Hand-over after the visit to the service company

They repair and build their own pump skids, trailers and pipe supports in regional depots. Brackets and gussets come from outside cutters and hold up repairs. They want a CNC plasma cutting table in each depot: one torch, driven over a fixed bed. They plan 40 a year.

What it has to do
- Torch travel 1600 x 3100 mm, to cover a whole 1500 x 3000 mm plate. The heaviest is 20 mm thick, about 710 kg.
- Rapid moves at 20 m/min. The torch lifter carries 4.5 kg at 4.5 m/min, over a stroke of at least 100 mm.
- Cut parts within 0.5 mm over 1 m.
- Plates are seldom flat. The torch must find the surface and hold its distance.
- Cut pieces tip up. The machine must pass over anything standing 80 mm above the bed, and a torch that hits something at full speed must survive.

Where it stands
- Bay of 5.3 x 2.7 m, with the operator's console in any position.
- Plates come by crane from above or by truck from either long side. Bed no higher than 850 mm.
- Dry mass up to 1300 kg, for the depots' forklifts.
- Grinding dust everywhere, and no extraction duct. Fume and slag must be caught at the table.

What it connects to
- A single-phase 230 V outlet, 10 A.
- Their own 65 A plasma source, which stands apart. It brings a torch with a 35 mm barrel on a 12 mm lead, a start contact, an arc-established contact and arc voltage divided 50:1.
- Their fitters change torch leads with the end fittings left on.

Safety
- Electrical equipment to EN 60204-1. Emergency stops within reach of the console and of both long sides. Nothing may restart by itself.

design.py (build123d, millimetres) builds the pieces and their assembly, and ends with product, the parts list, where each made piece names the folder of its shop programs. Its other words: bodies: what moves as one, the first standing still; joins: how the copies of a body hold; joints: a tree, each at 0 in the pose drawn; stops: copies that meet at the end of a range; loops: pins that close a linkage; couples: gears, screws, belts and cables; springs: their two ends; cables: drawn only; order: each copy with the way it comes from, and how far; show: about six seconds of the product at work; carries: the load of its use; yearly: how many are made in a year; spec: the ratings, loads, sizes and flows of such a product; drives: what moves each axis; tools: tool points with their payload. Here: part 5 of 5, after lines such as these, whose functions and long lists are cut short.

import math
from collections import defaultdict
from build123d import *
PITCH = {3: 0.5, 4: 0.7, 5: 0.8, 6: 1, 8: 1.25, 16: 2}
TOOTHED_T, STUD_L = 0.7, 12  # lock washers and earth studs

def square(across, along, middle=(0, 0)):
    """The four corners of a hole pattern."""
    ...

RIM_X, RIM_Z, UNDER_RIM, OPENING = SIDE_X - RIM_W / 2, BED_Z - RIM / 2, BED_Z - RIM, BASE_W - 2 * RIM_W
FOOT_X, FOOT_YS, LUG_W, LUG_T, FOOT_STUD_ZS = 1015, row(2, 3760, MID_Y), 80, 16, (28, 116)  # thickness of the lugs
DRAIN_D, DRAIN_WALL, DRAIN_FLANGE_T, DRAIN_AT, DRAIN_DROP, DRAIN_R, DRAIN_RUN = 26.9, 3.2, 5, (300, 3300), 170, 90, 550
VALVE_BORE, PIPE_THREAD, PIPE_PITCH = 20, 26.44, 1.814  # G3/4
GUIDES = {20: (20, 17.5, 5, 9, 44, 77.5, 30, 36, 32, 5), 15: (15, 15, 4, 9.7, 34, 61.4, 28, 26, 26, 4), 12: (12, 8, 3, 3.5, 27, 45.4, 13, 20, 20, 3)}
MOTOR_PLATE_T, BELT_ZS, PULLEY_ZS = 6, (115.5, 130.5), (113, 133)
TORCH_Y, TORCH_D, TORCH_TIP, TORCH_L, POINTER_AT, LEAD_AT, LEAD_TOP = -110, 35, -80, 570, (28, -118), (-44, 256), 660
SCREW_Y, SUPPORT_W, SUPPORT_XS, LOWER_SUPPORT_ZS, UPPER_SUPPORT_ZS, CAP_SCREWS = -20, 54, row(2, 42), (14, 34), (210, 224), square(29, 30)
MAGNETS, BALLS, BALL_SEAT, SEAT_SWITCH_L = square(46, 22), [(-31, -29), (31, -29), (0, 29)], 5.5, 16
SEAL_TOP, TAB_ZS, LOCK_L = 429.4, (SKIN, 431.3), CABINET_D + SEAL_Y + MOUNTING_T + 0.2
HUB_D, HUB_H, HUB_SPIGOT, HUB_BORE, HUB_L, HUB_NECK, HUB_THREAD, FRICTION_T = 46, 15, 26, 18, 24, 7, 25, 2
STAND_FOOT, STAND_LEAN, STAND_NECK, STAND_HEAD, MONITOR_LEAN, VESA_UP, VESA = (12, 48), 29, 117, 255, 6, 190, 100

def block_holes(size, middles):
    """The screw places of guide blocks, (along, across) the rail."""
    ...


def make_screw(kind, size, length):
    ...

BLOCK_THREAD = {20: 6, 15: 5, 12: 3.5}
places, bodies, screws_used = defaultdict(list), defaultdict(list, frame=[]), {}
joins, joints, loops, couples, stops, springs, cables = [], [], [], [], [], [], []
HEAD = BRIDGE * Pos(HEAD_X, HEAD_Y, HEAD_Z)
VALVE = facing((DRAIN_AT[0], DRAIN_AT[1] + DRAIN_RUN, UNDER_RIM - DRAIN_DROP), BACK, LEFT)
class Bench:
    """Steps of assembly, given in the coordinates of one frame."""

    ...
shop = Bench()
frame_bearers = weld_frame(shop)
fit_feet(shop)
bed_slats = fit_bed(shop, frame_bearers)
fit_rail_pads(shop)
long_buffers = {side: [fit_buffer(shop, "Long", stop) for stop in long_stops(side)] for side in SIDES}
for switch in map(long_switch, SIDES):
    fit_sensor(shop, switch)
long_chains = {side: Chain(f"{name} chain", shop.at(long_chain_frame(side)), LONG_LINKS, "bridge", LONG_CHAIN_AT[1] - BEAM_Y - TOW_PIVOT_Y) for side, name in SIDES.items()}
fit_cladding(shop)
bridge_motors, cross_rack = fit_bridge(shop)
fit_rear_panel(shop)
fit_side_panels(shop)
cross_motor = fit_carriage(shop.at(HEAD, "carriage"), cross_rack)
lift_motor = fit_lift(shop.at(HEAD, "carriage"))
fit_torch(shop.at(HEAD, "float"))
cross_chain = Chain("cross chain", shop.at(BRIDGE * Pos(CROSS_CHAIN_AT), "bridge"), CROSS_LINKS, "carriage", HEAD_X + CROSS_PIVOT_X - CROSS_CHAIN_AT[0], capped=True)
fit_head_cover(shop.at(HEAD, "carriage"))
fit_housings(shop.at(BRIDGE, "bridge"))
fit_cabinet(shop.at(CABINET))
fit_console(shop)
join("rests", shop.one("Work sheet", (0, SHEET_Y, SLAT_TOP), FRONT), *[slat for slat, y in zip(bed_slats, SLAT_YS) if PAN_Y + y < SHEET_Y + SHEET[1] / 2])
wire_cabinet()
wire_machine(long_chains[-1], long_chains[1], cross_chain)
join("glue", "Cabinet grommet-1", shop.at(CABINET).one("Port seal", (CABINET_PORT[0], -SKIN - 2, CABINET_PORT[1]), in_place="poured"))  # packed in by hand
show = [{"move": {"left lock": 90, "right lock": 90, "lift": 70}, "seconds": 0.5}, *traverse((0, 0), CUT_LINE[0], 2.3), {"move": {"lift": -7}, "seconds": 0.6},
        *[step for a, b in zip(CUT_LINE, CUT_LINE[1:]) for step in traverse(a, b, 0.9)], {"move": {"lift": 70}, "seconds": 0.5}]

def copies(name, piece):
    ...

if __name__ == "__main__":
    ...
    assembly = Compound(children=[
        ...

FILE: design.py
        *copies("Cap screw M6x20", make_screw("Cap", 6, 20)),  # Cap screw M6x20
        *copies("Cap screw M8x25", make_screw("Cap", 8, 25)),  # Cap screw M8x25
        *copies("Cap screw M8x75", make_screw("Cap", 8, 75)),  # Cap screw M8x75
        *copies("Panel screw M5x10", make_screw("Button", 5, 10)),  # Panel screw M5x10
        *copies("Set screw M4x6", make_screw("Set", 4, 6)),  # Set screw M4x6
        *copies("Set screw M4x8", make_screw("Set", 4, 8)),  # Set screw M4x8
        *copies("Set screw M6x45", make_screw("Set", 6, 45)),  # Set screw M6x45
    ])

STEEL, SHEET_STEEL, ALLOY = "mild steel S235", "steel DC01", "aluminium 6061-T6"
DARK, SLATE, GREY, WHITE, RED = "#1e3142 paint", "#3a3e44 paint", "#585c64 paint", "#ececf4 paint", "#cc3530 paint"
LONG_GUIDE, CROSS_GUIDE, LIFT_GUIDE, FLOAT_GUIDE = "linear guide HGH20CA x 3900", "linear guide HGH15CA x 1800", "linear guide HGH15CA x 250", "linear guide MGN12H x 100"
AXIS_STEPPER, LIFT_STEPPER = "stepper motor NEMA 34, 4.4 N m, 5.5 A", "stepper motor NEMA 23, 1.9 N m, 2.8 A, with spring-applied brake 24 V 1 N m"
BALL_SCREW, THRUST_BEARING = "ball screw 12 x 5 with nut, ends machined", "double-row ball bearing 3200-2RS, 10 x 30 x 14"
MACHINE_TORCH, ENERGY_CHAIN, LEVELLING_FOOT = "plasma machine torch 65 A, barrel 35", "energy chain 36 x 50, R90, with opening bars and end brackets", "levelling foot 110, M16"
BALL_VALVE, DOOR_HINGE, DOOR_LOCK, DISPLAY = "ball valve G3/4", "cabinet hinge 42 x 36, 180 degrees", "quarter-turn cam lock with key and detent", "monitor 20 inch 24 V 18 W"
JOG_SWITCH, EMERGENCY_STOP, ISOLATOR, CABINET_FAN = "palm button switch 24 V", "emergency stop switch, two contacts 24 V", "main switch 2 pole 230 V 16 A", "fan 120 mm 24 V 3 W"
AIR_FILTER = "air filter 120 mm with G3 mat"
SCREW_STANDARDS = {"Cap": "ISO4762", "Button": "ISO7380", "Panel": "ISO7380", "Set": "ISO4026"}


def made(material, finish, *names):
    return {name: {"folder": name.lower().replace(" ", "_"), "material": material, "finish": finish} for name in names}


def unit(name, grams, finish="steel", material="steel", threads=()):
    return {"bought": name, "grams": grams, "finish": finish, "material": material, "threads": list(threads)}


def plastic(name, grams, colour="black", threads=()):
    return unit(name, grams, f"{colour} plastic", "PA6", threads)


def rubber(name, grams, threads=()):
    return unit(name, grams, "black rubber", "rubber", threads)


def thread(size, start, end, pitch=None, male=False):
    return {"male": male, "d": size, "pitch": pitch or PITCH[size], "from": start, "to": end}


def tapped(size, points, z0, z1):
    return [thread(size, (*p, z0), (*p, z1)) for p in points]


def block_threads(size):
    return tapped(GUIDES[size][9], block_holes(size, [(0, 0)]), GUIDES[size][6], GUIDES[size][6] - BLOCK_THREAD[size])


def barrel_thread(length):
    return [thread(22, (0, 0, 0), (0, 0, -length), 1.5, True)]


pieces = {
    **made(STEEL, DARK, "Rim tube", "Rim cap", "Console cap", "Front tube", "Rear tube", "Side sill", "End sill", "Cross member", "Bearer", "Post", "Cabinet post",
           "Brace", "Rail pad", "Long stop", "Long switch pad", "Long tray", "End plate", "Tow arm", "Tow bracket", "Arm plate", "Arm tube", "Arm post", "Arm cap",
           "Swivel pin", "Cable tray", "Panel bracket", "Foot boss", "Pan", "Pan end"),
    **made("structural steel S355", DARK, "Foot lug"),
    **made(STEEL, GREY, "Beam", "Beam flange", "Tray bracket", "Cross stop", "Cross switch pad", "Cross tray"),
    **made(STEEL, SLATE, "Slat carrier", "Drain flange", "Drain pipe", "Swivel hub", "Stop disc", "Desk", "Desk lip", "Handle", "Monitor stand"),
    **made(STEEL, "blackened steel", "Slat"),
    **made(STEEL, "zinc steel", "Long motor plate", "Cross motor plate", "Spring post", "Shelf", "Shelf cheek", "Striker", "Bearing cap", "Home flag", "Inner spacer",
           "Outer spacer", "Float target", "Spatter guard", "Keyed washer"),
    **made(SHEET_STEEL, "steel", "Flange shim"),
    **made(SHEET_STEEL, WHITE, "Side panel right", "Side panel left", "Front panel", "Rear panel", "Cabinet wrap", "Cabinet back", "Cabinet side left",
           "Cabinet side right", "Seal frame", "Mullion tab", "Mullion", "Door", "Side strip right", "Side strip left"),
    **made(SHEET_STEEL, RED, "Housing face right", "Housing face left", "Housing band right", "Housing band left", "Housing trough right", "Housing trough left",
           "Head wrap", "Head hood", "Head side left", "Head side right"),
    **made("galvanised steel DX51D", "zinc steel", "Mounting plate"),
    **made(ALLOY, "aluminium", "Swing block right", "Swing block left", "Carriage plate", "Lower support", "Upper support", "Nut block", "Lift motor mount", "Riser",
           "Lift plate", "Float plate", "Torch holder", "Pointer clamp", "Pinion guard"),
    **made("steel C45", "blackened steel", "Pinion", "Pinion shaft", "Pivot sleeve"),
    **made("spring steel", "steel", "Mesh spring"),
    **made("copper", "copper", "Earth bar"),
    **made("acetal (POM)", "white plastic", "Friction washer"),
    **made("FR4", "green plastic", "Interface board"),
    "Pad grout": unit("steel-filled epoxy levelling resin", 900, "#2a3038 plastic", "resin"),
    "Long rail": unit(LONG_GUIDE, 8600),
    "Long block": unit(LONG_GUIDE, 300, threads=block_threads(20)),
    "Cross rail": unit(CROSS_GUIDE, 2600),
    "Cross block": unit(CROSS_GUIDE, 180, threads=block_threads(15)),
    "Lift rail": unit(LIFT_GUIDE, 360),
    "Lift block": unit(LIFT_GUIDE, 180, threads=block_threads(15)),
    "Float rail": unit(FLOAT_GUIDE, 65),
    "Float block": unit(FLOAT_GUIDE, 54, threads=block_threads(12)),
    "Long rack": unit("gear rack module 2, 20 x 20 x 3468", 9500),
    "Cross rack": unit("gear rack module 2, 20 x 20 x 1759", 4800),
    "Axis motor": unit(AXIS_STEPPER, 1600, "black paint"),
    "Axis rotor": unit(AXIS_STEPPER, 700),
    "Lift motor": unit(LIFT_STEPPER, 1100, "black paint"),
    "Lift rotor": unit(LIFT_STEPPER, 280),
    "Motor pulley": unit("timing pulley HTD 20-5M-15, bore 14", 32, "aluminium", "aluminium", [thread(4, (-13, 0, PULLEY_ZS[0] - 4), (-7, 0, PULLEY_ZS[0] - 4))]),
    "Shaft pulley": unit("timing pulley HTD 60-5M-15, bore 15", 330, "aluminium", "aluminium"),
    "Long belt": rubber("timing belt HTD 525-5M-15", 30),
    "Cross belt": rubber("timing belt HTD 375-5M-15", 22),
    "Shaft bearing inner": {"bought": "BEARING 6002"},
    "Shaft bearing outer": {"bought": "BEARING 6002"},
    "Upper bearing inner": {"bought": "BEARING 6200"},
    "Upper bearing outer": {"bought": "BEARING 6200"},
    "Lower bearing inner": unit(THRUST_BEARING, 14),
    "Lower bearing outer": unit(THRUST_BEARING, 36),
    "Pivot bush": unit("sintered bronze bush 14 x 18 x 15", 10, "bronze", "sintered bronze"),
    "Pivot washer": unit("large washer ISO 7093 for M8", 6),
    "Shaft washer": unit("large washer 5.3 x 20 x 1.5", 3),
    "Toothed washer M5": unit("toothed lock washer DIN 6798 A 5.3", 0.3),  # drawn without teeth
    "Toothed washer M6": unit("toothed lock washer DIN 6798 A 6.4", 0.4),  # drawn without teeth
    "Rivet nut M6": unit("flush rivet nut M6", 3, "zinc steel", threads=tapped(6, [(0, 0)], 0, 14)),
    "Rivet nut M8": unit("flush rivet nut M8", 5, "zinc steel", threads=tapped(8, [(0, 0)], 0, 16)),
    "Weld stud": unit("weld stud ISO 13918 PT M6 x 12", 3, threads=[thread(6, (0, 0, 0), (0, 0, STUD_L), male=True)]),
    "Nut M6": {"bought": "ISO4032 M6"},
    "Nut M4": {"bought": "ISO4032 M4"},
    "Thin nut M6": {"bought": "ISO4035 M6"},
    "Flange nut M5": unit("serrated flange nut DIN 6923 M5", 2, threads=tapped(5, [(0, 0)], 0, 5)),
    "Washer M4": {"bought": "ISO7089 M4"},
    "Washer M5": {"bought": "ISO7089 M5"},
    "Key": unit("parallel key DIN 6885 A 5 x 5 x 20", 4),
    "Ball screw": unit(BALL_SCREW, 190, threads=[thread(10, (0, 0, LOWER_SUPPORT_ZS[0] - 8), (0, 0, LOWER_SUPPORT_ZS[0]), 1, True)]),
    "Ball nut": unit(BALL_SCREW, 130),
    "Bearing nut": unit("self-locking bearing nut M10 x 1", 8, threads=[thread(10, (0, 0, 0), (0, 0, 8), 1)]),  # drawn as a plain ring
    "Coupling": unit("clamp coupling 25 x 30, bores 8", 30, "aluminium", "aluminium"),
    "Torch": plastic(MACHINE_TORCH, 1100),
    "Torch shield": unit(MACHINE_TORCH, 45, "copper", "copper"),
    "Torch nut": unit(MACHINE_TORCH, 110, "brass", "brass"),
    "Laser pointer": unit("laser pointer 24 V 1 mW", 70, "black paint", "aluminium"),
    "Magnet": {"bought": "MAGNET 20x5"},
    "Ball": {"bought": "BALL 6"},
    "Inductive switch": plastic("inductive proximity sensor 24 V PNP", 10, "yellow"),
    "Seat switch": unit("plunger switch M6 x 16, 24 V, closed while pressed", 4, threads=[thread(6, (0, 0, 1), (0, 0, SEAT_SWITCH_L), male=True)]),
    "Long buffer": rubber("rubber buffer 25 x 20 with steel ends and M6 stud", 28, [thread(6, (0, 0, 0), (0, 0, -8), male=True)]),
    "Cross buffer": rubber("rubber buffer 16 x 15 with steel ends and M5 stud", 9, [thread(5, (0, 0, 0), (0, 0, -8), male=True)]),
    "Terminal strip": plastic("terminal strip 12 way 24 V", 15, "white"),
    "Chain anchor": plastic(ENERGY_CHAIN, 80),
    "Chain link": plastic(ENERGY_CHAIN, 75),
    "Pivot cap": plastic(ENERGY_CHAIN, 0.5, "yellow"),
    "Chain yoke": plastic(ENERGY_CHAIN, 32),
    "Yoke bush": plastic(ENERGY_CHAIN, 4, "yellow"),
    "Lead bush": unit("split strain relief grommet 22 x 6 for 12 mm cable", 15, "#4fb4d8 plastic", "rubber"),
    "Foot pad": rubber(LEVELLING_FOOT, 85),
    "Foot disc": unit(LEVELLING_FOOT, 900, "#e8b010 paint"),
    "Foot stud": unit(LEVELLING_FOOT, 135, "zinc steel", threads=[thread(16, *[(0, 0, z) for z in FOOT_STUD_ZS], male=True)]),
    "Drain valve": unit(BALL_VALVE, 420, "brass", "brass", [thread(PIPE_THREAD, (0, 0, 0), (0, 0, -16), PIPE_PITCH)]),
    "Valve lever": unit(BALL_VALVE, 60, "red paint"),
    "Work sheet": {**unit("steel sheet 6 mm, the work", 172000, "#77786e paint"), "prop": True},
    "Grommet": rubber("grommet 25 x 5", 3),
    "Beam grommet": rubber("grommet 25 x 6", 3),
    "Slit grommet": rubber("slit grommet 25 x 5", 3),
    "Lead grommet": rubber("grommet 10 x 6", 1),
    "Cabinet grommet": rubber("grommet 50 x 3", 5),
    "Port seal": unit("cable sealing putty, non-hardening", 13, "grey plastic", "resin"),
    "Door gasket": unit("self-adhesive EPDM foam strip 10 x 6, 2 m", 18, "black rubber", "foam"),
    "Mullion gasket": unit("self-adhesive EPDM foam strip 10 x 6, 0.35 m", 3, "black rubber", "foam"),
    "Frame leaf": unit(DOOR_HINGE, 28, "black paint", "zinc"),
    "Door leaf": unit(DOOR_HINGE, 25, "black paint", "zinc"),
    "Lock body": unit(DOOR_LOCK, 40, "black paint", "zinc", barrel_thread(17)),
    "Lock knob": unit(DOOR_LOCK, 25, "black paint", "zinc", tapped(5, [(0, 0)], -LOCK_L - 3, 9 - LOCK_L)),
    "Lock cam": unit(DOOR_LOCK, 15, "zinc steel"),
    "Panel nut": unit("lock nut M22 x 1.5", 8, threads=[thread(22, (0, 0, 0), (0, 0, 4), 1.5)]),
    "Jog button": plastic(JOG_SWITCH, 40, threads=barrel_thread(13)),
    "Jog cap": plastic(JOG_SWITCH, 10, "white"),
    "Stop button": plastic(EMERGENCY_STOP, 60, "yellow", barrel_thread(12)),
    "Stop mushroom": plastic(EMERGENCY_STOP, 15, "red"),
    "Reset button": plastic("push button switch 24 V", 35, "blue", barrel_thread(12)),
    "Main switch": plastic(ISOLATOR, 70, "yellow", barrel_thread(12)),
    "Switch knob": plastic(ISOLATOR, 10, "red"),
    "Torch socket": plastic("central torch socket 65 A with air passage", 90),
    "Control socket": plastic("circular socket 7 pole 24 V", 25),
    "Work socket": plastic("work lead socket 200 A", 70, threads=barrel_thread(12)),
    "Mains socket": plastic("mains inlet socket 230 V 16 A with earth", 45, "blue"),
    "Fan": plastic(CABINET_FAN, 110),
    "Fan rotor": plastic(CABINET_FAN, 50),
    "Filter grille": plastic(AIR_FILTER, 60, "grey"),
    "Filter mat": unit(AIR_FILTER, 3, "white plastic", "felt"),
    "Stepper driver": unit("stepper driver 24-80 V 7.2 A with ready output", 570, "black paint", "aluminium"),
    "Motion controller": unit("4-axis Ethernet motion controller with torch height control, 24 V 6 W", 450, "blue paint", "aluminium"),
    "Computer": unit("fanless PC 24 V 25 W", 900, "aluminium", "aluminium"),
    "Wire duct": plastic("slotted wire duct 40 x 60", 170, "grey"),
    "Mounting rail": unit("DIN rail 35 x 7.5", 220, "zinc steel"),
    "Mains terminals": plastic("clip-on terminal blocks 230 V 24 A with earth", 70, "grey"),
    "Breaker": plastic("clip-on circuit breaker (fuse) 2 pole 230 V 10 A with 30 mA residual current trip", 220, "white"),
    "Contactor": plastic("clip-on contactor 230 V 12 A, coil 24 V", 340, "grey"),
    "Safety relay": plastic("clip-on two-channel safety relay 24 V, three contacts, monitored reset", 250, "yellow"),
    "Supply 24 V": unit("clip-on power supply 230 V to 24 V 5 A", 600, "aluminium", "aluminium"),
    "Supply 48 V": unit("clip-on power supply 230 V to 48 V 20 A", 2400, "aluminium", "aluminium"),
    "Fuse terminals": plastic("clip-on fuse terminals, four fuses 6.3 A 48 V and two 1 A 24 V", 90, "grey"),
    "Signal terminals": plastic("clip-on terminal blocks 24 V, 16 way", 120, "grey"),
    "Swivel nut": unit("self-locking shaft nut M25 x 1.5", 30, threads=[thread(HUB_THREAD, (0, 0, 0), (0, 0, 7), 1.5)]),  # drawn as a plain ring
    "Disc spring": {**unit("disc spring 41.6 x 25.5 x 0.5, 1.4 high", 3, "blackened steel", "spring steel"), "flexible": True},
    "Monitor": plastic(DISPLAY, 2000, "#77787f", tapped(4, square(VESA, VESA), 0, 9)),
    "Screen": plastic(DISPLAY, 600, "#cfe4f4"),
    "Keyboard": plastic("slim USB keyboard", 250, "#3c4048"),
    "Mouse": plastic("wireless mouse", 90, "#12807e"),
    "Dowel 6x20": {"bought": "ISO2338 6x20"},
    "Dowel 6x30": {"bought": "ISO2338 6x30"},
    "Nut M5": {"bought": "ISO4032 M5"},
    "Nut M16": {"bought": "ISO4032 M16", "finish": "blackened steel"},
    "Clinch nut M4": {"bought": "CLINCH M4"},
    "Standoff M3x10": {"bought": "STANDOFF M3x10"},
    "Standoff M6x12": {"bought": "STANDOFF M6x12"},
    **{name: {"bought": f"{SCREW_STANDARDS[kind]} M{size}x{length}", **({"finish": WHITE} if kind == "Panel" else {})} for name, (kind, size, length) in screws_used.items()},
}
pieces["Swivel hub"]["threads"] = [thread(HUB_THREAD, (0, 0, -HUB_L), (0, 0, -HUB_NECK), 1.5, True)]

product = {
    "name": "CNC plasma cutting table 1600 x 3100",
    "yearly": 40,
    "pieces": pieces,
    "bodies": dict(bodies),
    "joins": joins,
    "joints": joints,
    "loops": loops,
    "couples": couples,
    "stops": stops,
    "springs": springs,
    # Each 4.4 N m stepper pushes with 500 N through 3:1 and a 50 mm pinion, and with half of that at speed
    "drives": [{"joint": "bridge", "by": bridge_motors[0], "rated": 500, "peak": 1000, "speed": 333},  # the force of two slaved motors, of which the right one is named
               {"joint": "carriage", "by": cross_motor, "rated": 250, "peak": 500, "speed": 333},
               {"joint": "lift", "by": lift_motor, "rated": 700, "peak": 2000, "speed": 75}],
    "tools": [{"on": "Torch shield-1", "at": Bench(HEAD).point((0, TORCH_Y, TORCH_TIP)), "payload_kg": 4.5}],
    # 230 V 10 A: rear inlet, main switch beside it, terminals, breaker with 30 mA trip; from there to the 24 V supply, and through the contactor to the 48 V supply.
    # 48 V 20 A: by 2 x 4 mm2 to the fuse terminals, and through a 6.3 A fuse and 2 x 1 mm2 to each of four 7.2 A stepper drivers.
    #   Drivers 1 and 2 feed the left and right bridge motors (5.5 A) through the left chain and, for the right one, the beam;
    #   drivers 3 and 4 the cross motor (5.5 A) and the lift motor (2.8 A) through the left chain, the beam and the cross chain; all 4 x 1 mm2,
    #   but the lift motor's 7 x 0.75 mm2, which also feeds its brake.
    # 24 V 5 A: motion controller, PC with monitor, fan, interface board and through it the lift brake, safety relay and contactor coil; the home switches and the head each through a 1 A fuse.
    # Controller inputs: emergency stop from the safety relay; two bridge home switches and the cross home switch on leads of their own;
    #   lift home and float switches, the three seat switches in series and the jog buttons through a 12-core cable and the strip on the carriage,
    #   which also feeds the pointer; arc established and arc voltage, both isolated on the board. Only the lift motor has a brake, and no stepper has an encoder.
    #   The controller closes the board's brake relay, which opens the brake, only while the lift's driver reports ready.
    # Three stop buttons, on the desk and on both bridge ends, lie in series in both channels of the safety relay. Its first contact drops the contactor,
    #   its second breaks the coil circuits of the board's relays for torch start and lift brake, and its third opens the controller's emergency stop input.
    #   That input latches: it ends the program, stops the steps, drops START and clears the homing.
    #   Reset, in series with a break contact of the contactor, only gives the power back; nothing moves or fires until the operator homes and starts anew.
    # Torch lead (65 A and air): rear socket, right chain, cross chain, torch. The current returns through sheet, slats, carriers, pan, earth bar and work socket.
    # Earth: the inlet's goes to the rear panel and the mounting plate; from the plate to both doors and the earth bar, and from the bar to the bridge.
    #   Front panel, side panels and strips are earthed to the frame by toothed washers.
    "cables": cables,
    "order": shop.steps,
    "show": show,
    "carries": [{"on": bed_slats, "newtons": 7000}],  # a plate of 1500 x 3000 x 20
    "spec": {"grams": 1150000,
             "volts": 230, "watts": 1100,  # without the plasma source, which stands apart on a supply of its own
             "mates": [["Monitor stand-1", "VESA 100"]],
             "flows": [{"of": "water", "bar": 0.03, "in": [*DRAIN_AT, UNDER_RIM - 5], "out": Bench(VALVE).point((0, 0, 52)),
                        "open": {"drain valve": 90}, "shut": {"drain valve": 0}, "bore": VALVE_BORE - 2}]},
}
